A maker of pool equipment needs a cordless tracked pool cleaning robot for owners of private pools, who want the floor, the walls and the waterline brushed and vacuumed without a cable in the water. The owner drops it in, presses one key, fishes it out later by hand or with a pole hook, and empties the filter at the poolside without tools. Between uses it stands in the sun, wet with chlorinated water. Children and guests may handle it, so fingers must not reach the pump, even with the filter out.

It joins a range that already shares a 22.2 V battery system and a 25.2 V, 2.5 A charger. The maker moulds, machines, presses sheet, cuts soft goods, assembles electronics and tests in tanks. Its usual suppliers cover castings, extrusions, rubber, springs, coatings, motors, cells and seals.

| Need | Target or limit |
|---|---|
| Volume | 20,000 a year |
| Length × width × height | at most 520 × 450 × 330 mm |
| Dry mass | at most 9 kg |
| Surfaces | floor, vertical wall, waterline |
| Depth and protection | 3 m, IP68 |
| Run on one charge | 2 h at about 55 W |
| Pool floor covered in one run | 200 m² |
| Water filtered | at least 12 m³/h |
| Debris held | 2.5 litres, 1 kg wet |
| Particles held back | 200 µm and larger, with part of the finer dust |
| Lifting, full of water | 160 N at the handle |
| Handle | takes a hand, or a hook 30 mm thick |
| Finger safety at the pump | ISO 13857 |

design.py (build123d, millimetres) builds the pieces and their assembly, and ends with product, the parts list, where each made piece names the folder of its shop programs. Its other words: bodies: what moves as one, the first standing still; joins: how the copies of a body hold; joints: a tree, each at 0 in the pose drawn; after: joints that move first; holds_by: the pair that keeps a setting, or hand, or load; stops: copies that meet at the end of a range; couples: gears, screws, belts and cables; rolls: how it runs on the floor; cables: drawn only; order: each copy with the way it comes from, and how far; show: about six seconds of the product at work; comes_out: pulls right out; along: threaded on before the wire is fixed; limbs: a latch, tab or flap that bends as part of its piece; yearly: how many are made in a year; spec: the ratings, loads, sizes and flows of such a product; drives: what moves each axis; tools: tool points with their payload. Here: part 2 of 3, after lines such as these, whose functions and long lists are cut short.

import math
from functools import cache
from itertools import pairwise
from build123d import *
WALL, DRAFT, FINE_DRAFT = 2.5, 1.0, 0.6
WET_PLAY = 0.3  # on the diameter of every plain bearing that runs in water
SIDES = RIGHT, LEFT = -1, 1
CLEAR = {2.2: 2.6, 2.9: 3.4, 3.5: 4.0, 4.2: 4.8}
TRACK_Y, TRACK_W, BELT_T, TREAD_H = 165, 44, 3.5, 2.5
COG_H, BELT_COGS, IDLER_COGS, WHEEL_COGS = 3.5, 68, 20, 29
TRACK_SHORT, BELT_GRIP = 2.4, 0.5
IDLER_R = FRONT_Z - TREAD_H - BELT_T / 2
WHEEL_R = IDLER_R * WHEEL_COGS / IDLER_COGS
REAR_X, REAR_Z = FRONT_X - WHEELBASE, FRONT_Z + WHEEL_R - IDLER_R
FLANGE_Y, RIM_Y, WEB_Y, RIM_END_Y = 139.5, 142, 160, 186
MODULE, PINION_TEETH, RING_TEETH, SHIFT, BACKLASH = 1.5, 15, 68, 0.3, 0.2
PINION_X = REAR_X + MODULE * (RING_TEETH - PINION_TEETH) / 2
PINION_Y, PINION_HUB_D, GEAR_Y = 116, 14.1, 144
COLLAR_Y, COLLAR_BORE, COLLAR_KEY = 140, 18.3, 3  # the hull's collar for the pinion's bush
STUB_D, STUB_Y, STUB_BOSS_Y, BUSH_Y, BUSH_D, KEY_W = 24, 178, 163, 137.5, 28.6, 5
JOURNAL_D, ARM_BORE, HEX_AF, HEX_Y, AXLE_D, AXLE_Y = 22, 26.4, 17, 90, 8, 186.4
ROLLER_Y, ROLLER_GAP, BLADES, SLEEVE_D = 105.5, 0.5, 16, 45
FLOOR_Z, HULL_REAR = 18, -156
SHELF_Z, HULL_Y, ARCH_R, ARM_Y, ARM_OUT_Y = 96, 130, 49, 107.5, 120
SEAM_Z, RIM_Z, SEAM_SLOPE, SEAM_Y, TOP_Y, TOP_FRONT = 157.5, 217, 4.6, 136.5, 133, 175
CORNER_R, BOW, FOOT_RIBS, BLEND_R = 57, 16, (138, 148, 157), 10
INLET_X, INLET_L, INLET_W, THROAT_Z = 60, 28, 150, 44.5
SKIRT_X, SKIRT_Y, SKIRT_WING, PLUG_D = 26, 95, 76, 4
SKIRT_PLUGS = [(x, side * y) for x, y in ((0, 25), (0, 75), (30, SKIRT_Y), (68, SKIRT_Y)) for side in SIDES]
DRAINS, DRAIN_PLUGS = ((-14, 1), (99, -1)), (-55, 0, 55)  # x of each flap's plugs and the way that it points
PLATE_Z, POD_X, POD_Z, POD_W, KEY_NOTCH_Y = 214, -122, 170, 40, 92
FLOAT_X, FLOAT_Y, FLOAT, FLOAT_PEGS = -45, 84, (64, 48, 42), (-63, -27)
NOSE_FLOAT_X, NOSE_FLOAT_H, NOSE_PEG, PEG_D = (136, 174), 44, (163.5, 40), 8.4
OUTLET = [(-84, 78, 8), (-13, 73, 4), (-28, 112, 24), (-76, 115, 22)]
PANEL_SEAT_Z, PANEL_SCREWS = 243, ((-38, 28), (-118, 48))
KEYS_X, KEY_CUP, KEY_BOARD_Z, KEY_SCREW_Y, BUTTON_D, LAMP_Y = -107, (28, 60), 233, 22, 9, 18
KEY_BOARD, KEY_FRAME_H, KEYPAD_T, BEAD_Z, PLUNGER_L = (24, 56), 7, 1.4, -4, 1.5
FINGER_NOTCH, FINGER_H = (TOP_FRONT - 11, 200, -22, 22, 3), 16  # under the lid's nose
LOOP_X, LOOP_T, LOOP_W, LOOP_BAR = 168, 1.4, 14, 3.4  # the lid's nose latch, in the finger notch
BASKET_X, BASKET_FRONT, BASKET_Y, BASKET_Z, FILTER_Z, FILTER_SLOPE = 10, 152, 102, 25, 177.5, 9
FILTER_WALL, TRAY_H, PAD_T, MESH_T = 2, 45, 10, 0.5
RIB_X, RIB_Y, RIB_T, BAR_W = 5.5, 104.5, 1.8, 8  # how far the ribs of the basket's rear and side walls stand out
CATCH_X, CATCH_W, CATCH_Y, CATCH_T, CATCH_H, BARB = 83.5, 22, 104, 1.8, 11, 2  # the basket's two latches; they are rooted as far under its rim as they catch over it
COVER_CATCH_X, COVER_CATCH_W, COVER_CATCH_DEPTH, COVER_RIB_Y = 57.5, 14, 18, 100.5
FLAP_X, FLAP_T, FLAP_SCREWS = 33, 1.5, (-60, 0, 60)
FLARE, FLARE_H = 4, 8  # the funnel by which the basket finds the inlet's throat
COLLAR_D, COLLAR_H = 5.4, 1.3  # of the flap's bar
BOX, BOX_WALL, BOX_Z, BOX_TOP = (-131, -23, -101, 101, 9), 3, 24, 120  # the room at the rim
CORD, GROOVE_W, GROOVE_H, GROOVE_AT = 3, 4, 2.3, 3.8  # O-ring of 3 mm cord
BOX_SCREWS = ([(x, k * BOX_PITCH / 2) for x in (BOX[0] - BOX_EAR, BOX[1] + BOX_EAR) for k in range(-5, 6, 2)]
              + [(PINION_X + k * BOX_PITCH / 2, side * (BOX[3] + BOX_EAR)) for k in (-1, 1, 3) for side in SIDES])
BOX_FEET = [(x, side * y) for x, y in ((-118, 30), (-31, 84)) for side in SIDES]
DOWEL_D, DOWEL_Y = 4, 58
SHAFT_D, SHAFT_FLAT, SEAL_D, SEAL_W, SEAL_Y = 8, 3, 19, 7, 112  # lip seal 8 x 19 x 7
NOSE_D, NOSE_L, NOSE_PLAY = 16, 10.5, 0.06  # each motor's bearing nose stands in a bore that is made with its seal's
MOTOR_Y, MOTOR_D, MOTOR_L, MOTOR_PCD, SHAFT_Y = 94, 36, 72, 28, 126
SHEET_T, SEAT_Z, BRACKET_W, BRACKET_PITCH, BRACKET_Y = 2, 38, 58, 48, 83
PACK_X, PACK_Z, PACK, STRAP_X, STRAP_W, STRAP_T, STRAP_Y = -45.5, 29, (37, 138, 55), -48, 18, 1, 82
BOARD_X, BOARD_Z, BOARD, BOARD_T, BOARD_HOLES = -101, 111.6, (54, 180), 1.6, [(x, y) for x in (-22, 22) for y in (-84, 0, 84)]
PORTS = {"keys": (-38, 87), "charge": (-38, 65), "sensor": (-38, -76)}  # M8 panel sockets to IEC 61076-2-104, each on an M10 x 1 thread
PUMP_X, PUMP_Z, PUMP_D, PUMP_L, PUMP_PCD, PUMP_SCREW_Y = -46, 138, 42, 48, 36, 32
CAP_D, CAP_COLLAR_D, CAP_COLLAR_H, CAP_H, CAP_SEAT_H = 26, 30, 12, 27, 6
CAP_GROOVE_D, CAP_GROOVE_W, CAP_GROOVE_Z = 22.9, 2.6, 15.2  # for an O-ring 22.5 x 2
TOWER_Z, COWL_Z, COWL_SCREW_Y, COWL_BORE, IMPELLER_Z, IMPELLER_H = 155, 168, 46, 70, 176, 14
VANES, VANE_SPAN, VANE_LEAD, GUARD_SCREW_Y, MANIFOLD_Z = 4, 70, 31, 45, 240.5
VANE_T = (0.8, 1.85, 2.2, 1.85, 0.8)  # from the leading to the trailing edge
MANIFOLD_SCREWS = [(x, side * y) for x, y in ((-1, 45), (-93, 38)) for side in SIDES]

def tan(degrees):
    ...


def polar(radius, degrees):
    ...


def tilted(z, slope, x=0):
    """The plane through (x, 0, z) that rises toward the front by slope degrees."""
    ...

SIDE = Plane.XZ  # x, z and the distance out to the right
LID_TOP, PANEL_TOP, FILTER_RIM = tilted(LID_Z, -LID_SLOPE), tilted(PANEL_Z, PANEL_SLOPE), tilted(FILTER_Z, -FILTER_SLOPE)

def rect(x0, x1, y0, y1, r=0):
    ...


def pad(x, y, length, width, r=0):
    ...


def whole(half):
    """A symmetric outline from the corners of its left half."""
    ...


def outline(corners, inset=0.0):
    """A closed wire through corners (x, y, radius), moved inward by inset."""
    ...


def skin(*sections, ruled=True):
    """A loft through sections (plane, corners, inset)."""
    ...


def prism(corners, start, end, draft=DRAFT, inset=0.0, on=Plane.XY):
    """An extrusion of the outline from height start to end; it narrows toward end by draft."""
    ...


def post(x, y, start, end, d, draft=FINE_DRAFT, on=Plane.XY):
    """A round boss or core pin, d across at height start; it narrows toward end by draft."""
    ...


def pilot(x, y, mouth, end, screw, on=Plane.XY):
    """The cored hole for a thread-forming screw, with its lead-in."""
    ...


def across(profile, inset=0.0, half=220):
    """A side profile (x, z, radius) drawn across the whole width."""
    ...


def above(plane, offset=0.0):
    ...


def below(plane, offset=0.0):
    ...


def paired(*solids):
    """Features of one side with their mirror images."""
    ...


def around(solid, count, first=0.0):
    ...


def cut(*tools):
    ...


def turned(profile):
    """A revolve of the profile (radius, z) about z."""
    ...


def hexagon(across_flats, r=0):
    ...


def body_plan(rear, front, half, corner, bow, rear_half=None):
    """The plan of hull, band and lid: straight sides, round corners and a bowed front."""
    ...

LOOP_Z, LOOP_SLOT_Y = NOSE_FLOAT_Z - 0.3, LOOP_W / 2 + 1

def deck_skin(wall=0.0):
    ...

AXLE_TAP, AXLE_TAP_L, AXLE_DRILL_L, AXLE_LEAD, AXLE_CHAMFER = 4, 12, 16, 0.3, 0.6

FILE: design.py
def make_axle():
    with BuildPart() as axle:
        Cylinder(AXLE_D / 2, 2 * AXLE_Y)
        chamfer(axle.edges().filter_by(GeomType.CIRCLE), AXLE_CHAMFER)
        hole = turned([(0, 0), (AXLE_TAP / 2 + AXLE_LEAD, 0), (AXLE_TAP / 2, -AXLE_LEAD), (AXLE_TAP / 2, -AXLE_TAP_L), (1.65, -AXLE_TAP_L), (1.65, 1 - AXLE_DRILL_L), (0, -AXLE_DRILL_L)])
        cut(Pos(0, 0, AXLE_Y) * hole, Rot(180, 0, 0) * Pos(0, 0, AXLE_Y) * hole)
    return axle.part


HUB = Plane.XY.offset(-WEB_Y)  # wheels and bushes lie about z, with the web's inner face at z = 0


def gear(teeth, tip, root, thicker, inset=0.0):
    """An involute outline of 20 degrees, with a tooth on +x."""
    pitch = MODULE * teeth / 2
    base = pitch * math.cos(math.radians(20))

    def half(r):
        a = math.acos(min(base / r, 1))
        return math.degrees((MODULE * (math.pi / 2 + 2 * SHIFT * tan(20)) + thicker) / (2 * pitch) + tan(20) - math.radians(20) - math.tan(a) + a - inset / r / math.cos(a))

    foot, tip, root = max(base, root - inset), tip - inset, root - inset
    radii, edges = (foot, (foot + tip) / 2, tip), []
    for k in range(teeth):
        at = 360 * k / teeth
        rise, fall = [polar(r, at - half(r)) for r in radii], [polar(r, at + half(r)) for r in reversed(radii)]
        low = [polar(root, at + half(foot)), polar(root, at + 360 / teeth - half(foot))]
        run = [fall[-1], *low, polar(foot, at + 360 / teeth - half(foot))] if foot > root else low
        edges += [Edge.make_three_point_arc(*rise), Edge.make_line(rise[-1], fall[0]), Edge.make_three_point_arc(*fall), *(Edge.make_line(a, b) for a, b in zip(run, run[1:]))]
    return Wire(edges)


def toothed(sizes, start, end, inset=0.0):
    return Solid.make_loft([Pos(0, 0, z) * gear(*sizes, inset + abs(z - start) * tan(FINE_DRAFT)) for z in (start, end)], True)


def sprocket(pitch_r, cogs):
    """Rim, cogs, flange and web of a wheel that the track runs on"""
    tip, root = pitch_r - BELT_T / 2 + BELT_GRIP, pitch_r - BELT_T / 2 - COG_H - 0.05
    with BuildPart() as wheel:
        add([post(0, 0, FLANGE_Y, RIM_Y, 2 * pitch_r + 4.5, 0, HUB), post(0, 0, RIM_Y, RIM_END_Y, 2 * root, on=HUB)])
        add(around(prism([(root - 1.2, -2), (tip, -1.5), (tip, 1.5), (root - 1.2, 2)], RIM_Y, RIM_END_Y, FINE_DRAFT, on=HUB), cogs))
        cut(post(0, 0, FLANGE_Y, WEB_Y, 2 * root - 4.2, on=HUB), post(0, 0, RIM_END_Y, WEB_Y + WALL, 2 * root - 4.6, on=HUB))
    return wheel.part.solid()


def wheel_bore():
    return post(0, 0, FLANGE_Y, STUB_Y, BUSH_D + WET_PLAY, on=HUB)


def make_drive_wheel():
    """Four ribbed spokes, and a ring gear on the side toward the hull"""
    pitch = MODULE * RING_TEETH / 2
    with BuildPart() as wheel:
        add(sprocket(WHEEL_R, WHEEL_COGS))
        add(post(0, 0, WEB_Y, GEAR_Y, 2 * pitch + 9.4, on=HUB))
        cut(toothed((RING_TEETH, pitch + MODULE * (1.25 + SHIFT), pitch - MODULE * (0.95 - SHIFT), BACKLASH / 2), GEAR_Y - WEB_Y, 0, -0.16))
        add([post(0, 0, WEB_Y, end, BUSH_D + 4.8, on=HUB) for end in (FLANGE_Y + 0.2, STUB_Y - 0.3)])
        for y in (-8, 8):
            add(around(prism(rect(13, WHEEL_R - 7.2, y - 0.9, y + 0.9), WEB_Y + 1, WEB_Y + 13, on=HUB), 4))
        cut(*around(prism([(13, 13, 3), (41, 13, 3), (32, 32, 14), (13, 41, 3)], 0, WALL, 0), 4))
        cut(wheel_bore(), post(0, 0, FLANGE_Y, FLANGE_Y + 0.8, BUSH_D + 1.9, 45, HUB))
    return wheel.part


PINION_FACE, PINION_SEAT = GEAR_Y - 0.5 - PINION_Y, SHAFT_Y - PINION_Y


def flatted(start, end, draft=0.0):
    """A length of the motors' 8 mm shaft with its flat; with draft, the bore that closes on it at its far end."""
    play = 0.01 + (end - start) * tan(draft) if draft else 0
    return post(0, 0, start, end, SHAFT_D + 2 * play, draft) - prism(rect(SHAFT_FLAT + play, 9, -9, 9), start, end, -draft)


def make_pinion():
    """Its hub reaches through the hull to the motor's shaft"""
    pitch, top = MODULE * PINION_TEETH / 2, WEB_Y - 1.5 - PINION_Y
    with BuildPart() as pinion:
        add(toothed((PINION_TEETH, pitch + MODULE * (0.95 + SHIFT), pitch - MODULE * (1.25 - SHIFT), -BACKLASH / 2), PINION_FACE, top))
        add(post(0, 0, PINION_FACE, 0, PINION_HUB_D))
        cut(flatted(0, PINION_SEAT, FINE_DRAFT), post(0, 0, 0, 0.5, SHAFT_D + 1.1, 45), post(0, 0, 0, top, 4.5, 0))
        cut(post(0, 0, PINION_SEAT + 3, top, 9.6, -FINE_DRAFT), post(0, 0, PINION_FACE + WALL, top, 13, -DRAFT))
    return pinion.part


def make_pinion_bush():
    """Carries the pinion's hub next to its teeth; it is pressed into the hull's tapered collar, and keyed by a lug under its flange"""
    face = GEAR_Y - 1.5
    with BuildPart() as bush:
        add([post(0, 0, COLLAR_Y, face, COLLAR_BORE + 4.4, 0, HUB), post(0, 0, COLLAR_Y, HULL_Y - WALL, COLLAR_BORE + 0.1, on=HUB)])
        add(prism(pad(-COLLAR_BORE / 2 - 0.5, 0, 3, COLLAR_KEY), COLLAR_Y, COLLAR_Y - 3, 0, on=HUB))
        cut(post(0, 0, face, HULL_Y - WALL, PINION_HUB_D + WET_PLAY, on=HUB), post(0, 0, face, face - 0.8, PINION_HUB_D + 1.8, 45, HUB))
    return bush.part


def make_wheel_bush():
    """Keyed to the hull's stub by two lugs"""
    with BuildPart() as bush:
        add([post(0, 0, BUSH_Y, FLANGE_Y, 36, 0, HUB), post(0, 0, FLANGE_Y, STUB_Y, BUSH_D, on=HUB)])
        cut(post(0, 0, STUB_Y, BUSH_Y, STUB_D + 0.15, -FINE_DRAFT, HUB), post(0, 0, BUSH_Y, BUSH_Y + 0.6, STUB_D + 2.2, 45, HUB))
        add(around(prism(pad(STUB_D / 2 - 0.6, 0, 2.6, KEY_W), STUB_Y - 5.9, STUB_Y - 3, 0, on=HUB), 2))
    return bush.part


def make_wheel_disc():
    """Keeps wheel and bush on the stub"""
    with BuildPart() as disc:
        add([post(0, 0, STUB_Y, STUB_Y + WALL, 36, 0, HUB), post(0, 0, STUB_Y, STUB_BOSS_Y, STUB_D - 4.3, on=HUB)])
        add(around(prism(pad(STUB_D / 2 - 1.6, 0, 2.8, KEY_W), STUB_Y, STUB_Y - 2.8, 0, on=HUB), 2))
        cut(post(0, 0, STUB_Y + WALL, STUB_BOSS_Y + WALL, STUB_D - 8.4, on=HUB), post(0, 0, STUB_BOSS_Y, STUB_Y, CLEAR[4.2], 0, HUB))
    return disc.part


def idler_bore():
    return [post(0, 0, start, end, d, on=HUB) for start, end, d in ((RIM_END_Y, RIM_Y, 22.4), (RIM_Y, ROLLER_Y + 3, 18), (ROLLER_Y + 3, HEX_Y + WALL, 12.6))]


def make_idler():
    """Its journal runs in the arm's bush, and its hexagon drives half of the roller"""
    with BuildPart() as wheel:
        add(sprocket(IDLER_R, IDLER_COGS))
        add([post(0, 0, WEB_Y, end, JOURNAL_D + 4.6, on=HUB) for end in (FLANGE_Y, RIM_END_Y)])
        add(around(prism(rect(12, IDLER_R - 7.2, -0.9, 0.9), WEB_Y + 1, WEB_Y + 16, on=HUB), 5))
        add([post(0, 0, FLANGE_Y, ROLLER_Y + 0.5, JOURNAL_D + 0.6, on=HUB), prism(hexagon(HEX_AF, 1), ROLLER_Y + 0.5, HEX_Y + 1, FINE_DRAFT, on=HUB)])
        add(prism(hexagon(HEX_AF, 1), HEX_Y + 1, HEX_Y, 30, 0.16, HUB))
        cut(*idler_bore(), post(0, 0, HEX_Y, HEX_Y + WALL, AXLE_D + WET_PLAY, 0, HUB))
    return wheel.part


def arm_bush_bore():
    return post(0, 0, FLANGE_Y, ARM_Y, JOURNAL_D + 0.6 + WET_PLAY, on=HUB)


def make_arm_bush():
    """Keyed to the arm by a lug under its flange"""
    with BuildPart() as bush:
        add([post(0, 0, BUSH_Y, FLANGE_Y - 0.2, 34, 0, HUB), post(0, 0, BUSH_Y, ARM_Y + 0.5, ARM_BORE - 0.3, on=HUB)])
        add(prism(pad(-ARM_BORE / 2 - 0.5, 0, 3, KEY_W), BUSH_Y, BUSH_Y - 3, 0, on=HUB))
        cut(arm_bush_bore(), post(0, 0, FLANGE_Y, FLANGE_Y - 0.8, JOURNAL_D + 2.4, 45, HUB))
    return bush.part


# ---------------------------------------------------------------- under the hull
def pull_plug(x, y):
    """A mushroom that is pulled through a hole in the floor."""
    r = PLUG_D / 2
    return Pos(x, y) * turned([(0, 0), (r, 0), (r, WALL), (r + 0.6, WALL), (r + 0.6, WALL + 0.6), (r - 0.8, WALL + 2.5), (0, WALL + 2.5)])


def make_skirt():
    """Behind and beside the inlet, and open to the roller: the pump draws from the strip that has been brushed."""
    rear, wing = (2 * SKIRT_Y + 4) / 8, (SKIRT_WING - 2) / 3
    with BuildPart() as skirt:
        add(prism(whole([(5, SKIRT_Y - 5, 2), (SKIRT_WING, SKIRT_Y - 5, 2), (SKIRT_WING, SKIRT_Y + 5, 2), (-5, SKIRT_Y + 5, 4)]), 0, -2, 0))
        blades = [pad(0, rear * (k + 0.5), 2.2, rear - 1.4) for k in range(4)] + [pad(1.8 + wing * (k + 0.5), SKIRT_Y, wing - 1.4, 2.2) for k in range(3)]
        add(paired(*(prism(blade, -2, 3 - FLOOR_Z, 1.5) for blade in blades)))
        add([pull_plug(x, y) for x, y in SKIRT_PLUGS])
    return skirt.part


def make_drain_flap():
    """The pump sucks it shut; lifted out, the water's weight opens it. One lies in mid floor, and one at the front, which is lowest when the robot hangs by its handle."""
    with BuildPart() as flap:
        with BuildSketch():
            with Locations((9, 0)):
                RectangleRounded(27, 148, 4)
        extrude(amount=-1.5)
        add([pull_plug(0, y) for y in DRAIN_PLUGS])
    return flap.part


def make_float():
    """Closed-cell foam, pushed onto two pegs of the band. The floats trim the robot to about 2 N under water, which the tracks carry up a wall."""
    with BuildPart() as block:
        add(prism(pad(0, 0, *FLOAT[:2], 8), 0, -FLOAT[2], 2))
        fillet(block.edges().group_by(Axis.Z)[0], 4)
        cut(*(post(x - FLOAT_X, 0, 0, -27, PEG_D - 1, DRAFT) for x in FLOAT_PEGS))
    return block.part


def make_nose_float():
    """It lies round the front of the filter's well, on two pegs of the band, and brings the weight under water to the middle of the tracks, so that the nose rises at a wall."""
    rear, front = NOSE_FLOAT_X
    with BuildPart() as block:
        add(prism(body_plan(0, front, TOP_Y - 2, CORNER_R - 2, BOW), 0, -NOSE_FLOAT_H, 2) & prism(rect(rear, 200, -140, 140), 0, -NOSE_FLOAT_H, 2))
        cut(prism(rect(0, BASKET_FRONT + 3, -RIB_Y - 1.5, RIB_Y + 1.5, 34), 0, -NOSE_FLOAT_H, -2), *paired(post(*NOSE_PEG, 0, -20, PEG_D - 1.4, DRAFT)))
        cut(prism(rect(FINGER_NOTCH[0], LOOP_X + 2.5, -LOOP_SLOT_Y, LOOP_SLOT_Y, 1), 0, -LOOP_BAR - 1.6, 2))  # room for the lid's nose latch
    return block.part


# ---------------------------------------------------------------- sealed box
BOX_PLAN, BOX_X, BOX_RIB = rect(*BOX), (BOX[0] + BOX[1]) / 2, 3
BOX_RIM = GROOVE_AT + GROOVE_W / 2 + 1.8


def box_ear(x, y, start, end, width=8.0, draft=0.0):
    """The web from a screw's boss to the rim."""
    near_x, near_y = min(max(x, BOX[0] - 1), BOX[1] + 1), min(max(y, BOX[2] - 1), BOX[3] + 1)
    return prism(pad((x + near_x) / 2, (y + near_y) / 2, abs(x - near_x) or width, abs(y - near_y) or width), start, end, draft)


def dowel_seats():
    return [pad(PINION_X, side * DOWEL_Y, DOWEL_D + 0.1, DOWEL_D + 0.12 + (side == LEFT), DOWEL_D / 2 + 0.04) for side in SIDES]


def box_room():
    bosses = [post(x, y, SEAT_Z + 4, BOX_Z, 8.4, -DRAFT) for x, y in BOX_FEET] + [prism(seat, BOX_Z + 8.5, BOX_Z, -DRAFT, -2.3) for seat in dowel_seats()]
    return prism(BOX_PLAN, BOX_TOP, BOX_Z + BOX_WALL).cut(*bosses)


def box_seats():
    return [(PINION_X + dx, side * BRACKET_Y) for dx in (-BRACKET_PITCH / 2, BRACKET_PITCH / 2) for side in SIDES] + [(STRAP_X, side * STRAP_Y) for side in SIDES]


def seal_seat():
    """One pin forms the lip seal's bore with its lead-in, and behind it the bore for the motor's nose."""
    at = (PINION_X, REAR_Z, SEAL_Y)
    return post(*at, SEAL_Y - SEAL_W, SEAL_D + 0.05, on=SIDE).fuse(post(*at, SEAL_Y - 0.8, SEAL_D + 0.9, 30, SIDE), post(*at, BOX[3] - 2, NOSE_D + NOSE_PLAY, 0, SIDE))


def make_box():
    with BuildPart() as box:
        add([prism(BOX_PLAN, BOX_TOP, BOX_Z, inset=-BOX_WALL), prism(BOX_PLAN, BOX_TOP, BOX_TOP - 4.6, inset=-BOX_RIM)])
        for x, y in BOX_SCREWS:
            add([post(x, y, BOX_TOP, BOX_TOP - 14, 8.2, DRAFT), box_ear(x, y, BOX_TOP, BOX_TOP - 3, 7), box_ear(x, y, BOX_TOP - 1, BOX_TOP - 13, 2.2, DRAFT)])
        add(paired(post(PINION_X, REAR_Z, SEAL_Y, BOX[3], SEAL_D + 6, -DRAFT, SIDE)))
        cut(box_room(), *paired(seal_seat()))
        cut(prism(BOX_PLAN, BOX_TOP, BOX_TOP - GROOVE_H, 0, -GROOVE_AT - GROOVE_W / 2) - prism(BOX_PLAN, BOX_TOP, BOX_TOP - GROOVE_H, 0, GROOVE_W / 2 - GROOVE_AT))
        # ribs under the floor, with a nib for the sprue, and a blind hole and slot for the hull's pegs
        add([prism(rect(BOX[0] + 1, BOX[1] - 1, y - 1.1, y + 1.1), BOX_Z, BOX_Z - BOX_RIB) for y in (-70, -42, -20, 0, 20, 42, 70)] + [post(BOX_X, 0, BOX_Z, BOX_Z - BOX_RIB, 4.6, 3)])
        cut(*(prism(seat, BOX_Z, BOX_Z + 6, 0) + prism(seat, BOX_Z, BOX_Z + 0.6, 45, -0.6) for seat in dowel_seats()))
        # seats for the motor brackets, each on a rib that runs into the wall, seats for the strap, and ribs round the battery
        add(paired(*(prism(rect(x - 0.9, x + 0.9, MOTOR_Y - BRACKET_FOOT, BOX[3] - 1), SEAT_Z, BOX_Z + 1, -DRAFT) for x, y in box_seats()[:4:2])))
        add([post(x, y, SEAT_Z, BOX_Z + 1, 7.2, -DRAFT) for x, y in box_seats()])
        add(paired(prism(pad(PACK_X - PACK[0] / 2 - 1, 35, 2, 50), BOX_Z + 1, SEAT_Z - 0.4), prism(pad(PACK_X, PACK[1] / 2 + 1.1, 30, 2), BOX_Z + 1, SEAT_Z - 2)))
        add(paired(*(prism(rect(PACK_X + PACK[0] / 2, BOX[1] - 0.5, y - 1, y + 1), BOX_Z + 1, 48, FINE_DRAFT) for y in (20, 55))))
        cut(*(pilot(x, y, SEAT_Z, BOX_Z + 2.5, 3.5) for x, y in box_seats()), *(pilot(x, y, BOX_TOP, BOX_TOP - 14, 3.5) for x, y in BOX_SCREWS))
        cut(*(pilot(x, y, BOX_Z, SEAT_Z + 1.5, 4.2) for x, y in BOX_FEET))
    return box.part


TOWER = pad(PUMP_X, 0, 54, 108, 14)


def tower_room():
    return prism(TOWER, BOX_TOP - 4, TOWER_Z - BOX_WALL, inset=BOX_WALL - 0.1)


CAP_Z = PUMP_Z + SHEET_T
CAP_SEAT_Z = CAP_Z + CAP_COLLAR_H


def cap_seat():
    """The bore that the pump cap's O-ring seals in, with its lead-in."""
    return post(PUMP_X, 0, CAP_SEAT_Z, CAP_SEAT_Z + CAP_SEAT_H, CAP_D + 0.2) + post(PUMP_X, 0, CAP_SEAT_Z, CAP_SEAT_Z + 1.2, CAP_D + 1.4, 30)


EAR_W, UPSTAND_H = 14, 8
GUSSET_Y, GUSSET_SLOPE = (-36, 0, 36), 20


def lid_ear(x, y):
    """A screw's ear between two cheeks that run into the upstand."""
    top = BOX_TOP + BOX_WALL
    turn = 0 if x > BOX[1] else 180 if x < BOX[0] else math.copysign(90, y)
    cheeks = paired(skin((Plane.XY.offset(top), pad(-2.5, EAR_W / 2 - 1.4, 10, 2.2), 0), (Plane.XY.offset(top + UPSTAND_H - 1), pad(-5.5, EAR_W / 2 - 1.4, 4, 1.9), 0)))
    return [Pos(x, y) * Rot(0, 0, turn) * s for s in (prism(rect(-7, 4.1, -EAR_W / 2, EAR_W / 2, 1.5), BOX_TOP, top, 0), *cheeks)]


def make_box_lid():
    """An upstand over the O-ring keeps the rim flat between the screws; three gussets keep the pump's tower upright under the water's pressure."""
    top = BOX_TOP + BOX_WALL
    with BuildPart() as lid:
        add([prism(BOX_PLAN, BOX_TOP, top, 0, -BOX_RIM), prism(TOWER, top, TOWER_Z)])
        add(prism(BOX_PLAN, top, top + UPSTAND_H, inset=-GROOVE_AT - 0.9) - prism(BOX_PLAN, top, top + UPSTAND_H, -DRAFT, 1.3 - GROOVE_AT))
        add([s for x, y in BOX_SCREWS for s in lid_ear(x, y)])
        add(prism(BOX_PLAN, BOX_TOP, BOX_TOP - 3, 10, 0.25) - prism(BOX_PLAN, BOX_TOP, BOX_TOP - 3, 0, 2.4))
        gussets = [prism(rect(BOX[0] - GROOVE_AT, PUMP_X - 25, y - 1.1, y + 1.1), top - 1, TOWER_Z, FINE_DRAFT) & below(tilted(top + 6, GUSSET_SLOPE, BOX[0])) for y in GUSSET_Y]
        add(gussets + [prism(rect(BOARD_X - 1, BOARD_X + 1, BOX[2] - GROOVE_AT, BOX[3] + GROOVE_AT), top - 1, top + 6)])
        add([post(PUMP_X, 0, CAP_SEAT_Z + CAP_SEAT_H, TOWER_Z - 1, CAP_D + 5, -DRAFT), *paired(post(PUMP_X, COWL_SCREW_Y, COWL_Z, TOWER_Z - 1, 7.4, -DRAFT))])
        cut(tower_room(), cap_seat())
        add(paired(post(PUMP_X, PUMP_SCREW_Y, PUMP_Z + SHEET_T, TOWER_Z - 1, 7.4, -DRAFT)) + [post(BOARD_X + x, y, BOARD_Z, BOX_TOP + 1, 6, -DRAFT) for x, y in BOARD_HOLES])
        cut(*paired(pilot(PUMP_X, PUMP_SCREW_Y, PUMP_Z + SHEET_T, TOWER_Z - WALL, 3.5), pilot(PUMP_X, COWL_SCREW_Y, COWL_Z, TOWER_Z, 3.5)))
        cut(*(pilot(BOARD_X + x, y, BOARD_Z, BOX_TOP + 0.6, 2.9) for x, y in BOARD_HOLES))
        cut(*(post(x, y, BOX_TOP, top, CLEAR[3.5], 0) for x, y in BOX_SCREWS), *(post(x, y, BOX_TOP, top, 10.2, 0) for x, y in PORTS.values()))
    return lid.part


BRACKET_FOOT, BRACKET_TOP, BRACKET_CUT, PILOT_PLAY, M3_HOLE = 21, 21, 12, 0.6, 3.4


def face_holes(pcd):
    return [tuple(polar(pcd / 2, 45 + 90 * k))[:2] for k in range(4)]


def make_motor_bracket():
    """About the motor's axis (z), with the motor's face on z = 0."""
    low, half = SEAT_Z - REAR_Z, BRACKET_W / 2
    section = [(BRACKET_TOP, 0), (BRACKET_TOP, SHEET_T), (low, SHEET_T, 2 * SHEET_T), (low, -BRACKET_FOOT), (low + SHEET_T, -BRACKET_FOOT), (low + SHEET_T, 0, SHEET_T)]
    with BuildPart() as bracket:
        with BuildSketch(Plane.YZ):
            add(Face(outline(section)))
        extrude(amount=half, both=True)
        chamfer(bracket.edges().filter_by(Axis.Z).group_by(Axis.Y)[-1], BRACKET_CUT)
        cut(post(0, 0, 0, SHEET_T, NOSE_D + PILOT_PLAY, 0), *(post(x, y, 0, SHEET_T, M3_HOLE, 0) for x, y in face_holes(MOTOR_PCD)))
        cut(*(post(way * BRACKET_PITCH / 2, BRACKET_Y - MOTOR_Y, -low, -low - SHEET_T, CLEAR[3.5], 0, SIDE) for way in (-1, 1)))
    return bracket.part


PUMP_PLATE = (42, 2 * PUMP_SCREW_Y + 14, 10)


def make_pump_plate():
    with BuildPart() as plate:
        with BuildSketch():
            RectangleRounded(*PUMP_PLATE)
            Circle((NOSE_D + PILOT_PLAY) / 2, mode=Mode.SUBTRACT)
            with Locations(*face_holes(PUMP_PCD)):
                Circle(M3_HOLE / 2, mode=Mode.SUBTRACT)
            with GridLocations(1, 2 * PUMP_SCREW_Y, 1, 2):
                Circle(CLEAR[3.5] / 2, mode=Mode.SUBTRACT)
        extrude(amount=SHEET_T)
    return plate.part


CAP_LEAD = 0.5


def make_pump_cap():
    """Stands on the pump plate, in heat paste, and reaches through the box lid into the pump's intake: it centres the seal on the motor's nose, and gives the motor's heat to the water."""
    r, groove = CAP_D / 2, CAP_GROOVE_W / 2
    with BuildPart() as cap:
        with BuildSketch(SIDE):
            Polygon((NOSE_D / 2 + NOSE_PLAY / 2, 0), (CAP_COLLAR_D / 2, 0), (CAP_COLLAR_D / 2, CAP_COLLAR_H), (r, CAP_COLLAR_H), (r, CAP_H),
                    (SEAL_D / 2, CAP_H), (SEAL_D / 2, CAP_H - SEAL_W), (NOSE_D / 2 + NOSE_PLAY / 2, CAP_H - SEAL_W), align=None)
        revolve(axis=Axis.Z)
        ends = cap.edges().filter_by(GeomType.CIRCLE).group_by(Axis.Z)
        chamfer(ends[0] + ends[-1], CAP_LEAD)
        cut(turned(rect(CAP_GROOVE_D / 2, r + 1, CAP_GROOVE_Z - groove, CAP_GROOVE_Z + groove)))
    return cap.part


STRAP_H, STRAP_IN, STRAP_END, STRAP_R = PACK_Z + PACK[2] + 2 - SEAT_Z, PACK[1] / 2 + 1.5, STRAP_Y + 7, 1.5


def make_battery_strap():
    t, r = STRAP_T, STRAP_R
    half = [(STRAP_IN, STRAP_H, r), (STRAP_IN, 0, r + t), (STRAP_END, 0), (STRAP_END, t), (STRAP_IN + t, t, r), (STRAP_IN + t, STRAP_H + t, r + t)]
    with BuildPart() as strap:
        with BuildSketch(Plane.YZ):
            add(Face(outline(half + [(-y, *rest) for y, *rest in reversed(half)])))
        extrude(amount=STRAP_W / 2, both=True)
        with GridLocations(1, 2 * STRAP_Y, 1, 2):
            Hole(CLEAR[3.5] / 2)
    return strap.part


PACK_PAD, PACK_PAD_T = (30, 126, 3), 3


def make_battery_pad():
    with BuildPart() as foam:
        with BuildSketch():
            RectangleRounded(*PACK_PAD)
        extrude(amount=PACK_PAD_T)
    return foam.part


# Sockets on the main board, x and y from its middle
PLUGS = {"right motor": (0, -13), "left motor": (0, 13), "pump": (10, -66), "battery": (12, 58), "charge": (12, 72), "keys": (-11, 72), "sensor": (-11, -72)}


def make_main_board():
    with BuildPart() as board:
        with BuildSketch():
            RectangleRounded(*BOARD, 3)
            with Locations(*BOARD_HOLES):
                Circle(1.6, mode=Mode.SUBTRACT)
        extrude(amount=BOARD_T)
    return board.part


def make_key_board():
    with BuildPart() as board:
        with BuildSketch():
            RectangleRounded(*KEY_BOARD, 3)
            with GridLocations(1, 2 * KEY_SCREW_Y, 1, 2):
                Circle(1.1, mode=Mode.SUBTRACT)
        extrude(amount=BOARD_T)
    return board.part


# ---------------------------------------------------------------- pump
IMPELLER_HUB = 24


def vane(under=None):
    """One helical vane, thinned toward both edges; with under, the room from its middle down to that height."""
    rise, sections = VANE_LEAD * VANE_SPAN / 360, []
    for k, t in enumerate(VANE_T):
        z = IMPELLER_H / 2 + rise * (k / 4 - 0.5)
        tip, low, high = (COWL_BORE / 2 - 0.7, z - t / 2, z + t / 2) if under is None else (COWL_BORE / 2 + 3, under, z)
        sections.append(Rot(0, 0, VANE_SPAN * k / 4) * (SIDE * outline(rect(IMPELLER_HUB / 2 - 1, tip, low, high))))
    return Solid.make_loft(sections)


def make_impeller():
    """At 2,600 rpm it moves about 13.6 cubic metres an hour against 2.8 kPa for 0.1 N m: 0.055 to the water, 0.03 of drag and 0.015 in the seal."""
    with BuildPart() as impeller:
        add(post(0, 0, 0, IMPELLER_H, IMPELLER_HUB + 0.4))
        cut(*around(vane(-1) - post(0, 0, IMPELLER_H, -2, IMPELLER_HUB), VANES))  # under each vane the hub is drafted the other way
        add(around(vane(), VANES))
        cut(post(0, 0, 0, IMPELLER_H - WALL, IMPELLER_HUB - 4.4, DRAFT) - post(0, 0, 0, IMPELLER_H, SHAFT_D + 4.6, -DRAFT))
        cut(flatted(0, IMPELLER_H, FINE_DRAFT))
    return impeller.part


COWL_H, COWL_MOUTH = PLATE_Z - 0.3 - COWL_Z, COWL_BORE + 0.9
GRID_H, GRID_T, GRID_RINGS, GRID_SPOKES = 4.5, 1.8, (13.1, 18.8, 24.5, 30.2), 6  # the slots narrow to 3.9, which keeps fingertips from the vanes


def make_cowl():
    r = COWL_BORE / 2
    with BuildPart() as cowl:
        add(turned([(r + 4, 0), (r + 6.5, 0), (r + 6.5, WALL), (r + 4.6, WALL), (r + 2.8, 6, 4), (r + 2.4, COWL_H - 1), (r + 1.8, COWL_H), (COWL_MOUTH / 2, COWL_H), (r, GRID_H), (r + 1, 1.6, 4)]))
        add([turned([(ring - GRID_T / 2 + 0.3, 0), (ring + GRID_T / 2 - 0.3, 0), (ring + GRID_T / 2, GRID_H), (ring - GRID_T / 2, GRID_H)]) for ring in GRID_RINGS])
        add(around(prism([(0.3 - GRID_T / 2, 0), (GRID_T / 2 - 0.3, 0), (GRID_T / 2, GRID_H), (-GRID_T / 2, GRID_H)], GRID_RINGS[0], r + 2.5, 0, on=Plane.YZ), GRID_SPOKES))
        add(paired(prism(pad(0, COWL_SCREW_Y - 0.5, 14, 11.6, 3), 0, WALL, 0)))
        with GridLocations(1, 2 * COWL_SCREW_Y, 1, 2):
            Hole(CLEAR[3.5] / 2)
    return cowl.part


GUARD_H, GUARD_VANES, GUARD_HOLE = 14, 7, 4.6

def make_guard():
    """Its spigot finds the cowl, and wide holes let it lie there; its vanes take the swirl out of the jet."""
    r = COWL_BORE / 2
    with BuildPart() as guard:
        add([post(0, 0, 0, WALL, 2 * r + 4, 0), prism(pad(0, 0, 12, 2 * GUARD_SCREW_Y + 10, 5), 0, WALL, 0), post(0, 0, 0, -GUARD_H, COWL_MOUTH - 0.3, DRAFT)])
        cut(post(0, 0, WALL, -GUARD_H, COWL_MOUTH - 4.4, -FINE_DRAFT))
        add([post(0, 0, WALL, -GUARD_H, IMPELLER_HUB, DRAFT), *around(prism(rect(IMPELLER_HUB / 2 - 1.2, r - 1, -1, 1), WALL, -GUARD_H), GUARD_VANES)])
        cut(post(0, 0, -GUARD_H, 0, IMPELLER_HUB - 4.6, DRAFT))
        with GridLocations(1, 2 * GUARD_SCREW_Y, 1, 2):
            Hole(GUARD_HOLE / 2)
    return guard.part


GRILLE = Plane((-45, 76, 256), z_dir=(0.04, 0.57, 1))
LOUVRES = range(-73, -20, 10)
AIR_VENT = (-26, 0, 60, 80)


def chimney(wall=0.0):
    return prism(OUTLET, PLATE_Z - wall, 262, FINE_DRAFT, wall - 0.6)


def manifold_skin(wall=0.0):
    trunk = prism(pad(PUMP_X, 0, 80, 180, 16), PLATE_Z - wall, MANIFOLD_Z - wall, inset=wall)
    return trunk.fuse(*paired(chimney(wall) & below(GRILLE)))


def outlet_rim():
    """Stands in the deck's opening, so that the pump draws little water past the filter; a notch at its highest corner lets out the air under the deck"""
    return (chimney() & above(GRILLE) & deck_skin(0.5)).cut(prism(OUTLET, 230, 262, -FINE_DRAFT, 1.6), prism(rect(*AIR_VENT), 262, 240))


def manifold_bosses():
    return paired(post(*PANEL_SCREWS[0], MANIFOLD_Z - 1, MANIFOLD_Z - 12, 7.4, DRAFT))


def make_manifold():
    """Splits the pump's jet between the two louvred outlets in the deck's shoulders."""
    with BuildPart() as manifold:
        add(manifold_skin())
        add([prism(pad(x + math.copysign(1, PUMP_X - x) * 2, y, 14, 10, 4), PLATE_Z, PLATE_Z + WALL, 0) for x, y in MANIFOLD_SCREWS])
        cut(manifold_skin(2.1))
        inside = prism(OUTLET, PLATE_Z, 262, FINE_DRAFT, 0.6) & below(GRILLE) & above(GRILLE, -6)
        add(paired(*(inside & prism(pad(x, 95, 2.4, 60), 262, 220, FINE_DRAFT) for x in LOUVRES)))
        add(manifold_bosses() + paired(outlet_rim()))
        cut(*paired(pilot(*PANEL_SCREWS[0], MANIFOLD_Z, MANIFOLD_Z - 10, 3.5)), *(post(x, y, PLATE_Z, PLATE_Z + WALL, CLEAR[3.5], 0) for x, y in MANIFOLD_SCREWS))
    return manifold.part


# ---------------------------------------------------------------- filter set
def filter_z(x):
    return FILTER_Z - x * tan(FILTER_SLOPE)


def raked(x0, x1, low, down, r=3):
    """An opening from the height low up to down under the basket's rim."""
    return [(x0, low, r), (x1, low, r), (x1, filter_z(x1) - down, r), (x0, filter_z(x0) - down, r)]


BASKET_STEP = [(98, BASKET_Z), (99.5, 76), (126, 102), (200, 102)]
LAND_Z, BASKET_R = THROAT_Z + FILTER_WALL, 30
RAILS, REAR_BARS, SIDE_BARS = (34, 78, 122, 166), (-92, -46, 0, 46, 92), (18, 56, 94, 121)  # the middles of the walls' bars
REAR_WINDOWS = [rect(y0 + BAR_W / 2, y1 - BAR_W / 2, z0 + BAR_W / 2, z1 - BAR_W / 2, 3) for y0, y1 in pairwise(REAR_BARS) for z0, z1 in pairwise(RAILS)]
SIDE_WINDOWS = ([rect(x0 + BAR_W / 2, x1 - BAR_W / 2, z0 + BAR_W / 2, z1 - BAR_W / 2, 3) for x0, x1 in pairwise(SIDE_BARS[:3]) for z0, z1 in pairwise(RAILS[:3])]
                + [raked(x0 + BAR_W / 2, x1 - BAR_W / 2, RAILS[2] + BAR_W / 2, 15) for x0, x1 in pairwise(SIDE_BARS)])
PANE_Z, PANE = 126, 33
FRONT_WINDOWS, CORNER_WINDOW = [pad(side * (PANE + BAR_W) / 2, PANE_Z, PANE, PANE, 3) for side in SIDES], pad(135, PANE_Z, 17, PANE, 3)


def filter_plan(flutes=True):
    front = [(BASKET_FRONT, 44, 6), (BASKET_FRONT - 6, 57, 12), (BASKET_FRONT, 70, 6)] if flutes else []
    return whole([*front, (BASKET_FRONT, BASKET_Y, BASKET_R), (BASKET_X, BASKET_Y, 6)])


def basket_skin(wall=0.0):
    return prism(filter_plan(), FILTER_Z, BASKET_Z + wall, inset=wall) - across([(98, 0), *BASKET_STEP[1:], (200, 0)], -wall)


def basket_collar(wall=0.0):
    """It sits over the hull's inlet throat; its mouth is a funnel."""
    plan, play = pad(INLET_X, 0, INLET_L, INLET_W, 6), WALL + 0.4 + wall
    rows = ((BASKET_Z - 1, FLARE * (1 + 1 / FLARE_H) + 0.3), (BASKET_Z + FLARE_H, 0.2), (THROAT_Z + wall, 0))
    return skin(*((Plane.XY.offset(z), plan, -play - more) for z, more in rows))


def basket_room():
    return basket_skin(FILTER_WALL) - basket_collar(FILTER_WALL)


def basket_ribs():
    """Behind the bars of the rear and side walls: they carry the pump's pressure on a blocked mesh, and guide the basket in its well"""
    rear = [pad(0, z, 2 * REAR_BARS[-1] - 2, RIB_T) for z in RAILS[1:]] + [rect(y - RIB_T / 2, y + RIB_T / 2, RAILS[0], RAILS[3]) for y in REAR_BARS[1:4]]
    side = [rect(SIDE_BARS[0] + 2, end, z - RIB_T / 2, z + RIB_T / 2) for z, end in zip(RAILS[1:3], SIDE_BARS[2:])]
    side += [rect(x - RIB_T / 2, x + RIB_T / 2, RAILS[0], top) for x, top in zip(SIDE_BARS[1:3], (filter_z(SIDE_BARS[1]) - 8, CATCH_Z - CATCH_H - 1))]
    ribs = [prism(rib, BASKET_X + 3, RIB_X, FINE_DRAFT, on=Plane.YZ) for rib in rear] + paired(*(prism(rib, BASKET_Y - 3, RIB_Y, FINE_DRAFT, on=SIDE) for rib in side))
    lead_in = prism(rect(RIB_X - 1, 200, -RIB_Y - 1, RIB_Y + 1), RAILS[0] + 20, RAILS[0], 20) + prism(rect(RIB_X - 1, 200, -RIB_Y - 1, RIB_Y + 1), RAILS[0] + 20, FILTER_Z, 0)
    return [rib & lead_in for rib in ribs]


CATCH_Z = filter_z(CATCH_X)
CATCH_FACE = [(CATCH_Y - 0.2, CATCH_Z - CATCH_H), (CATCH_Y + 0.2, CATCH_Z + CATCH_H + 5), (CATCH_Y + 7.5, CATCH_Z + CATCH_H + 13)]  # y and z of a latch's inner face


def basket_latch():
    """A loop that springs over the tray's barbs; a thumb on its flared pad frees them with about 8 N."""
    root, knee, tip = CATCH_FACE
    section = [(BASKET_Y - 1.5, root[1]), (*root, 0.8), (*knee, 4), tip, (tip[0] + 1.3, tip[1] - 1.2), (knee[0] + CATCH_T, knee[1] - 0.7, 2.2), (root[0] + CATCH_T, root[1] - 2, 2.6), (BASKET_Y - 1.5, root[1] - 2)]
    arm = prism(section, 0, BASKET_FRONT, 0, on=Plane.YZ).mirror(Plane.XZ) & prism(pad(CATCH_X, CATCH_Z, CATCH_W, 70), BASKET_Y - 2, CATCH_Y + 10, on=SIDE)
    return arm - prism(rect(CATCH_X - 7, CATCH_X + 7, CATCH_Z + 2, CATCH_Z + CATCH_H + 0.15, 0.3), BASKET_Y, CATCH_Y + 5, 0, on=SIDE)


def make_basket():
    with BuildPart() as basket:
        add(basket_skin() & below(FILTER_RIM))
        add(basket_ribs() + paired(basket_latch()))
        cut(basket_room(), basket_collar(), prism(pad(INLET_X, 0, INLET_L, INLET_W, 6), THROAT_Z, LAND_Z, 0))
        cut(*(prism(w, BASKET_X - 1, BASKET_X + 6, 0, on=Plane.YZ) for w in REAR_WINDOWS), *(prism(w, BASKET_FRONT - 5, BASKET_FRONT + 1, 0, on=Plane.YZ) for w in FRONT_WINDOWS))
        cut(*paired(*(prism(w, BASKET_Y - 16, BASKET_Y + 1, 0, on=SIDE) for w in (*SIDE_WINDOWS, CORNER_WINDOW))))
        cut(*basket_meshes(MESH_T + 0.3))
        # the check flap's rail and its three bosses
        add([prism(pad(FLAP_X, 0, 1.8, 160), LAND_Z, BASKET_Z + 1, -FINE_DRAFT), *(post(FLAP_X, y, LAND_Z, BASKET_Z + 1, 6, -DRAFT) for y in FLAP_SCREWS)])
        cut(*(pilot(FLAP_X, y, LAND_Z, BASKET_Z + FILTER_WALL, 2.9) for y in FLAP_SCREWS))
    return basket.part


# 180 micron polyester mesh. The sheets lie on the mould's core, and the bars are moulded onto them and through their slots; heights are those on the basket
SLOT_W, MESH_EDGE = 4, 3
REAR_MESH = rect(REAR_BARS[0] + 1, REAR_BARS[-1] - 1, RAILS[0], RAILS[3], 2)
REAR_SLOTS = ([rect(y - SLOT_W / 2, y + SLOT_W / 2, RAILS[0] + BAR_W / 2, RAILS[3] - BAR_W / 2, 1) for y in REAR_BARS[1:4]]
              + [rect(y0 + 5, y1 - 5, z - SLOT_W / 2, z + SLOT_W / 2, 1) for y0, y1 in pairwise(REAR_BARS) for z in RAILS[1:3]])
SIDE_MESH = [(SIDE_BARS[0] + 1, RAILS[0], 2), (SIDE_BARS[2] - 1, RAILS[0], 2), (SIDE_BARS[2] - 1, RAILS[2], 2), *raked(SIDE_BARS[0] + 1, SIDE_BARS[3] - 1, RAILS[2], 11, 2)[1:]]
SIDE_SLOTS = ([raked(x - SLOT_W / 2, x + SLOT_W / 2, z + BAR_W / 2, 15, 1) for x, z in zip(SIDE_BARS[1:3], RAILS[::2])]
              + [rect(x0 + 5, x1 - 5, z - SLOT_W / 2, z + SLOT_W / 2, 1) for x0, x1 in pairwise(SIDE_BARS[:3]) for z in RAILS[1:3]])
PANE_MESH = PANE + 2 * MESH_EDGE + 1
FRONT_MESH, FRONT_SLOTS = pad(0, PANE_Z, 2 * PANE_MESH, PANE_MESH, 2), [pad(0, PANE_Z, SLOT_W, PANE, 1)]
LEAN = tan(DRAFT)
CORNER_MESH_R, CORNER_SPAN, CORNER_TURN = BASKET_R - FILTER_WALL + MESH_T - (FILTER_Z - PANE_Z) * LEAN, 56, 58
MESH_INSET = FILTER_WALL - MESH_T + FILTER_Z * LEAN
REAR_MESH_AT = Plane((BASKET_X + MESH_INSET, 0, 0), (0, 1, 0), (1, 0, LEAN)).location
FRONT_MESH_AT = Plane((BASKET_FRONT - MESH_INSET, 0, 0), (0, -1, 0), (-1, 0, LEAN)).location
SIDE_MESH_AT = [Plane((0, s * (BASKET_Y - MESH_INSET - MESH_T * (s < 0)), 0), (1, 0, 0), (0, -1, s * LEAN)).location for s in SIDES]
CORNER_MESH_AT = [Pos(BASKET_FRONT - BASKET_R, s * (BASKET_Y - BASKET_R), PANE_Z) * Rot(0, 0, s * CORNER_TURN) * Rot(0, DRAFT, 0) for s in SIDES]


def mesh(corners, slots=(), thickness=MESH_T):
    with BuildPart() as cloth:
        with BuildSketch():
            add(Face(outline(corners)))
            for slot in slots:
                add(Face(outline(slot)), mode=Mode.SUBTRACT)
        extrude(amount=thickness, dir=(0, 0, 1))
    return cloth.part


def make_rear_mesh(thickness=MESH_T):
    return mesh(REAR_MESH, REAR_SLOTS, thickness)


def make_side_mesh(thickness=MESH_T):
    return mesh(SIDE_MESH, SIDE_SLOTS, thickness)


def make_front_mesh(thickness=MESH_T):
    return mesh(FRONT_MESH, FRONT_SLOTS, thickness)


def make_corner_mesh(thickness=MESH_T):
    with BuildPart() as cloth:
        with BuildSketch(SIDE.rotated((0, 0, -CORNER_SPAN / 2))):
            with Locations((CORNER_MESH_R - thickness / 2, 0)):
                Rectangle(thickness, PANE_MESH)
        revolve(axis=Axis.Z, revolution_arc=CORNER_SPAN)
    return cloth.part


def basket_meshes(thickness=MESH_T):
    """The sheets in their places; a greater thickness grows inward."""
    return [REAR_MESH_AT * make_rear_mesh(thickness), FRONT_MESH_AT * make_front_mesh(thickness), *paired(SIDE_MESH_AT[1] * make_side_mesh(thickness), CORNER_MESH_AT[1] * make_corner_mesh(thickness))]


FLAP, FLAP_HOLE = rect(-6, 47, -81, 81, 4), COLLAR_D + 0.2


def make_check_flap():
    """The inflow lifts it; at rest it keeps the debris in the basket."""
    with BuildPart() as flap:
        with BuildSketch():
            add(Face(outline(FLAP)))
            with Locations(*((0, y) for y in FLAP_SCREWS)):
                Circle(FLAP_HOLE / 2, mode=Mode.SUBTRACT)
        extrude(amount=FLAP_T)
    return flap.part


def make_flap_bar():
    """Its collars reach through the flap, so that the screws clamp plastic on plastic."""
    with BuildPart() as bar:
        with BuildSketch():
            RectangleRounded(9, 160, 3)
        extrude(amount=2)
        add([prism(pad(-3.7, 0, 1.6, 152), 2, 5, 2), *(post(0, y, 0, -COLLAR_H, COLLAR_D, 0) for y in FLAP_SCREWS)])
        with Locations(*((0, y) for y in FLAP_SCREWS)):
            Hole(CLEAR[2.9] / 2)
    return bar.part


def tray_skin(wall=0.0):
    return prism(filter_plan(), FILTER_Z - 30, FILTER_Z + 55, -DRAFT, wall + 0.4)


def tray_room():
    return tray_skin(FILTER_WALL) & above(FILTER_RIM, FILTER_WALL)


TRAY_TAB_X, TAB_Z = 82, FILTER_WALL + 0.75 * PAD_T
TRAY_TABS = [(TRAY_TAB_X, BASKET_Y - 7, 6, 12), (BASKET_X + 7, 38.5, 12, 6), (BASKET_FRONT - 7.3, 38.5, 12, 6)]  # x, y, length and width


def tray_tabs():
    """They press the pad down by a quarter."""
    return paired(*(prism(pad(*tab), FILTER_Z - 30, FILTER_Z + 30, 0) & above(FILTER_RIM, TAB_Z) & below(FILTER_RIM, TAB_Z + FILTER_WALL) for tab in TRAY_TABS))


def tray_grid():
    return [prism(pad(x, y, 24, 39, 3), filter_z(x) - 6, filter_z(x) + 6, 0) for x in (39, 67, 95, 123) for y in (-65, -22, 22, 65)]


def tray_tab_cores():
    return paired(*(prism(pad(*tab), filter_z(tab[0]) + TAB_Z, filter_z(tab[0]) - 8, -FINE_DRAFT, -0.3) + prism(pad(*tab), filter_z(tab[0]) + TAB_Z, FILTER_Z + 30, 0, -0.3) & below(FILTER_RIM, TAB_Z) & tray_skin(FILTER_WALL - 0.4) for tab in TRAY_TABS))


LIP_H, LIP_X, LIP_L, LIP_Y = 4, 70, 96, 82


def tray_lips():
    """They reach down over the basket's rear and side walls, and hold their rims in against the pump's pressure"""
    section = [(-0.7, 0), (0.1, 0), (0.5, -LIP_H), (1.6, -LIP_H), (1.7, 0), (1.7, FILTER_WALL - 0.4), (-0.7, FILTER_WALL + 0.2)]  # outward, and up from the rim
    side = prism([(BASKET_Y + out, up) for out, up in section], 0, BASKET_FRONT, 0, on=Plane(FILTER_RIM.origin, (0, 1, 0), FILTER_RIM.x_dir))
    rear = across([(BASKET_X - out, filter_z(BASKET_X - out) + up) for out, up in section], half=LIP_Y)
    return [rear, *paired(side & prism(pad(LIP_X, BASKET_Y, LIP_L, 30), FILTER_Z + 5, FILTER_Z - 30))]


def tray_barbs():
    """Three ramped ribs on each side, for the basket's latch."""
    section = [(BASKET_Y - 0.7, 1), (CATCH_Y - 0.8, 1), (CATCH_Y + BARB + 0.1, CATCH_H - 1.2), (CATCH_Y + BARB + 0.1, CATCH_H), (BASKET_Y - 0.7, CATCH_H)]
    return paired(*(prism([(y, CATCH_Z + z) for y, z in section], CATCH_X + dx - RIB_T / 2, CATCH_X + dx + RIB_T / 2, 0, on=Plane.YZ) for dx in (-5.5, 0, 5.5)))


def make_fine_tray():
    """Latched onto the basket's rim. About a fifth of the water rises through its mesh and pad and leaves by its windows; the rest leaves by the basket's mesh."""
    rear = [pad(y, filter_z(BASKET_X) + 26, 33, 27, 3) for y in (-63, -21, 21, 63)]
    front = [pad(y, filter_z(BASKET_FRONT) + 25, 31, 29, 3) for y in (-18, 18)]
    hooked = (TRAY_H - COVER_CATCH_DEPTH + 0.15) / math.cos(math.radians(FILTER_SLOPE))
    sides = [[(x + u * half, filter_z(x + u * half) + dz, 3) for u, dz in ((-1, 13), (1, 13), (1, top), (-1, top))] for x, half, top in ((33, 11, 39), (61, 11.5, hooked), (103, 13, 39))]
    with BuildPart() as tray:
        add(tray_skin() & above(FILTER_RIM) & below(FILTER_RIM, TRAY_H))
        spigot = prism(filter_plan(False), FILTER_Z, FILTER_Z - 32, 0, 2.7) - prism(filter_plan(False), FILTER_Z, FILTER_Z - 32, 0, 4.3)
        add((spigot & above(FILTER_RIM, -3) & below(FILTER_RIM, 1)).cut(*paired(prism(rect(135, 160, 40, 76), 140, 180, 0))))
        add(tray_lips() + tray_barbs())
        cut(tray_room(), *tray_grid(), *tray_tab_cores())
        cut(TRAY_MESH_AT * make_tray_mesh(MESH_T + 0.3))
        cut(*(prism(w, BASKET_X - 2, BASKET_X + 4, 0, on=Plane.YZ) for w in rear), *(prism(w, BASKET_FRONT - 4, BASKET_FRONT + 2, 0, on=Plane.YZ) for w in front))
        cut(*paired(*(prism(w, BASKET_Y - 4, BASKET_Y + 2, 0, on=SIDE) for w in sides)))
        add(tray_tabs())
    return tray.part


def on_slope(corners, shift):
    """A plan of the filter, laid on the slope of its rim."""
    return [(x / math.cos(math.radians(FILTER_SLOPE)) + shift, *rest) for x, *rest in corners]


TRAY_MESH, TRAY_MESH_AT = on_slope(rect(24.5, 137.5, -87, 87, 2), -0.25), FILTER_RIM.offset(FILTER_WALL - MESH_T).location
PAD_INSET = 1.4  # the pad is a little larger than the tray, and seals on its wall
FINE_PAD = on_slope(whole([(BASKET_FRONT - PAD_INSET, 44, 6), (BASKET_FRONT - PAD_INSET - 6, 57, 12), (BASKET_FRONT - PAD_INSET, 70, 6),
                           (BASKET_FRONT - PAD_INSET, BASKET_Y - PAD_INSET, BASKET_R - PAD_INSET), (BASKET_X + PAD_INSET, BASKET_Y - PAD_INSET, 4)]), -1)


def make_tray_mesh(thickness=MESH_T):
    """The tray's grid is moulded onto it"""
    return mesh(TRAY_MESH, (), thickness)


def make_fine_pad():
    """Open-cell foam."""
    with BuildPart() as foam:
        with BuildSketch():
            add(Face(outline(FINE_PAD)))
        extrude(amount=PAD_T)
    return foam.part


GRIP_X, GRIP, GRIP_H, GRIP_BAR = 76, (78, 104), 20, 24
COVER_PLAN = on_slope(filter_plan(), -TRAY_H * tan(FILTER_SLOPE))


def grip_wells(wall=0.0):
    width = (GRIP[1] - GRIP_BAR) / 2
    return paired(prism([(GRIP_X + dx, y, r) for dx, y, r in ((-GRIP[0] / 2, GRIP_BAR / 2, 3), (GRIP[0] / 2, GRIP_BAR / 2, 3), (GRIP[0] / 2, GRIP_BAR / 2 + width, 18), (-GRIP[0] / 2, GRIP_BAR / 2 + width, 18))], FILTER_WALL, FILTER_WALL - GRIP_H - wall, 4, -wall))


COVER_CATCH_Y = COVER_RIB_Y - 0.3


def cover_hook():
    """Its barb stands in the tray's middle window, where a finger presses it back with about 10 N"""
    face, depth = COVER_CATCH_Y, COVER_CATCH_DEPTH
    section = [(face - 1.6, 1), (face, 1), (face, -depth), (face + BARB + 0.2, -depth), (face + BARB + 0.2, -depth - 3), (face - 0.1, -depth - 7), (face - 1.1, -depth - 7)]
    return prism(section, 0, BASKET_FRONT, 0, on=Plane.YZ) & prism(pad(COVER_CATCH_X, face, COVER_CATCH_W, 20), 1, -depth - 8, FINE_DRAFT)


def make_filter_cover():
    """Two finger wells with a bar between them are the grip of the whole filter set; its ribs fit the tray closely, and two hooks catch in the tray's windows."""
    with BuildPart() as cover:
        add(prism(COVER_PLAN, 0, FILTER_WALL, 0, -0.8))
        ribs = [pad(6.3, 0, 1.8, 150), pad(143.8, 0, 1.8, 70), *(pad(x, side * (COVER_RIB_Y - 0.9), 26, 1.8) for x in (33, 100) for side in SIDES)]
        add([prism(rib, 0, -5, 3) for rib in ribs])
        add(grip_wells(FILTER_WALL) + paired(cover_hook()))
        cut(*grip_wells(), *paired(prism(pad(TRAY_TAB_X - 4, BASKET_Y, 12, 16, 3), 0, FILTER_WALL, 0)))
    return cover.part


# ---------------------------------------------------------------- bought parts
def pan_screw(d, length, head_d, head_h, point):
    with BuildPart() as screw:
        add(turned([(0, -length), (d / 2 - min(point, 0.4 * d), -length), (d / 2, point - length), (d / 2, 0), (head_d / 2, 0), (head_d / 2, 0.5 * head_h), (0.32 * head_d, head_h), (0, head_h)]))
        cut(*(prism(pad(0, 0, a * head_d, b * head_d), head_h, 0.4 * head_h, 0) for a, b in ((0.5, 0.12), (0.12, 0.5))))
    return screw.part


def tapping_screw(d, length):
    return pan_screw(d, length, 1.9 * d, 0.83 * d, 0.8 * d)


def machine_screw(d, length):
    return pan_screw(d, length, *{3: (5.6, 2.4), 4: (8, 3.1)}[d], 0.12 * d)


def ring(outer, bore, height):
    with BuildPart() as part:
        with BuildSketch():
            Circle(outer / 2)
            Circle(bore / 2, mode=Mode.SUBTRACT)
        extrude(amount=height)
    return part.part


def hex_nut(d, across_flats, height, collar=0.0):
    with BuildPart() as nut:
        with BuildSketch():
            RegularPolygon(across_flats / 2, 6, major_radius=False)
        extrude(amount=height)
        if collar:
            add(post(0, 0, height, height + collar, across_flats - 0.5, 20))
        Hole(d / 2)
    return nut.part


def motor_case(d, length, pcd):
    with BuildPart() as case:
        Cylinder(d / 2, length, align=(Align.CENTER, Align.CENTER, Align.MAX))
        Cylinder(NOSE_D / 2, NOSE_L, align=(Align.CENTER, Align.CENTER, Align.MIN))
        chamfer(case.edges().filter_by(GeomType.CIRCLE).filter_by(lambda edge: edge.radius > NOSE_D / 2 or edge.center().Z > 0), 0.8)
        cut(post(0, 0, NOSE_L, -20.2, SHAFT_D + 0.06, 0), *(post(x, y, 0, -6, 3, 0) for x, y in face_holes(pcd)))
    return case.part


def make_gearmotor():
    with BuildPart() as case:
        add(motor_case(MOTOR_D, MOTOR_L, MOTOR_PCD))
        cut(turned(rect(MOTOR_D / 2 - 0.5, MOTOR_D, -33, -32)))
    return case.part


def shaft_lead(end):
    """The chamfer that leads a shaft's end into its seal; a fitting sleeve covers the flat meanwhile."""
    return turned([(SHAFT_D / 2 - 0.6, end), (SHAFT_D, end), (SHAFT_D, end - 1.2), (SHAFT_D / 2, end - 1.2)])


def make_gearmotor_shaft():
    end = SHAFT_Y - MOTOR_Y
    with BuildPart() as shaft:
        add([post(0, 0, -20, end - PINION_SEAT - 1, SHAFT_D, 0), flatted(end - PINION_SEAT - 1, end)])
        cut(post(0, 0, end, end - 11, 4, 0), shaft_lead(end))
    return shaft.part


def make_pump_motor():
    return motor_case(PUMP_D, PUMP_L, PUMP_PCD)


PUMP_THREAD = (IMPELLER_Z + IMPELLER_H - PUMP_Z, IMPELLER_Z + IMPELLER_H + 9 - PUMP_Z)


def make_pump_shaft():
    with BuildPart() as shaft:
        add([post(0, 0, -20, IMPELLER_Z - PUMP_Z, SHAFT_D, 0), flatted(IMPELLER_Z - PUMP_Z, PUMP_THREAD[0]), post(0, 0, *PUMP_THREAD, 5, 0)])
        cut(shaft_lead(PUMP_THREAD[0]))
    return shaft.part


def make_lip_seal():
    r, outer = SHAFT_D / 2, SEAL_D / 2 + 0.15
    with BuildPart() as seal:
        add(turned([(r - 0.1, 0.2), (r + 1, 0), (outer - 0.5, 0), (outer, 0.5), (outer, SEAL_W), (outer - 1.5, SEAL_W), (outer - 1.5, 1.8), (r + 2.2, 1.8), (r + 1.8, 6), (r + 0.6, 6), (r - 0.15, 5), (r + 0.7, 2.5)]))
    return seal.part


def o_ring(bore, cord):
    with BuildPart() as part:
        Torus((bore + cord) / 2, cord / 2)
    return part.part


def make_box_o_ring():
    with BuildPart() as cord:
        path = outline(BOX_PLAN, -GROOVE_AT)
        with BuildSketch(Plane(path @ 0, z_dir=path % 0)):
            Circle(CORD / 2)
        sweep(path=path)
    return cord.part


def make_battery():
    """Twelve 18650 cells in shrink wrap, with the protection board at one end."""
    with BuildPart() as pack:
        with BuildSketch(SIDE):
            with Locations((0, PACK[2] / 2)):
                RectangleRounded(PACK[0], PACK[2], 9)
                with GridLocations(PACK[0] + 3, PACK[2] / 3, 2, 2):
                    Circle(3, mode=Mode.SUBTRACT)
        extrude(amount=PACK[1] / 2, both=True)
    return pack.part


PORT_TAIL, PORT_GROOVE, PORT_TOP, PORT_LEAD_Z, PORT_LEAD_X = 10, 1.15, 11, 17.5, 16


def make_port():
    """A potted M8 panel socket; the groove in its flange squeezes an O-ring 10 x 1.5 on the lid."""
    with BuildPart() as socket:
        add([post(0, 0, -PORT_TAIL, 3, 10, 0), prism(hexagon(15.5, 1.5), 0, 3, 0), post(0, 0, 3, PORT_TOP, 8, 0)])
        cut(turned(rect(5, 7, 0, PORT_GROOVE)), post(0, 0, PORT_TOP, 5, 5.6, 0))
    return socket.part


def make_port_plug():
    """An angled M8 plug with its coupling nut; the lead leaves toward +x."""
    with BuildPart() as plug:
        add([post(0, 0, 4, 13, 11, 0), post(0, 0, 13, PORT_LEAD_Z + 4.5, 9.5, 0), post(0, PORT_LEAD_Z, 0, PORT_LEAD_X, 8, 3, Plane.YZ)])
        cut(post(0, 0, 4, PORT_TOP, 8, 0))
    return plug.part
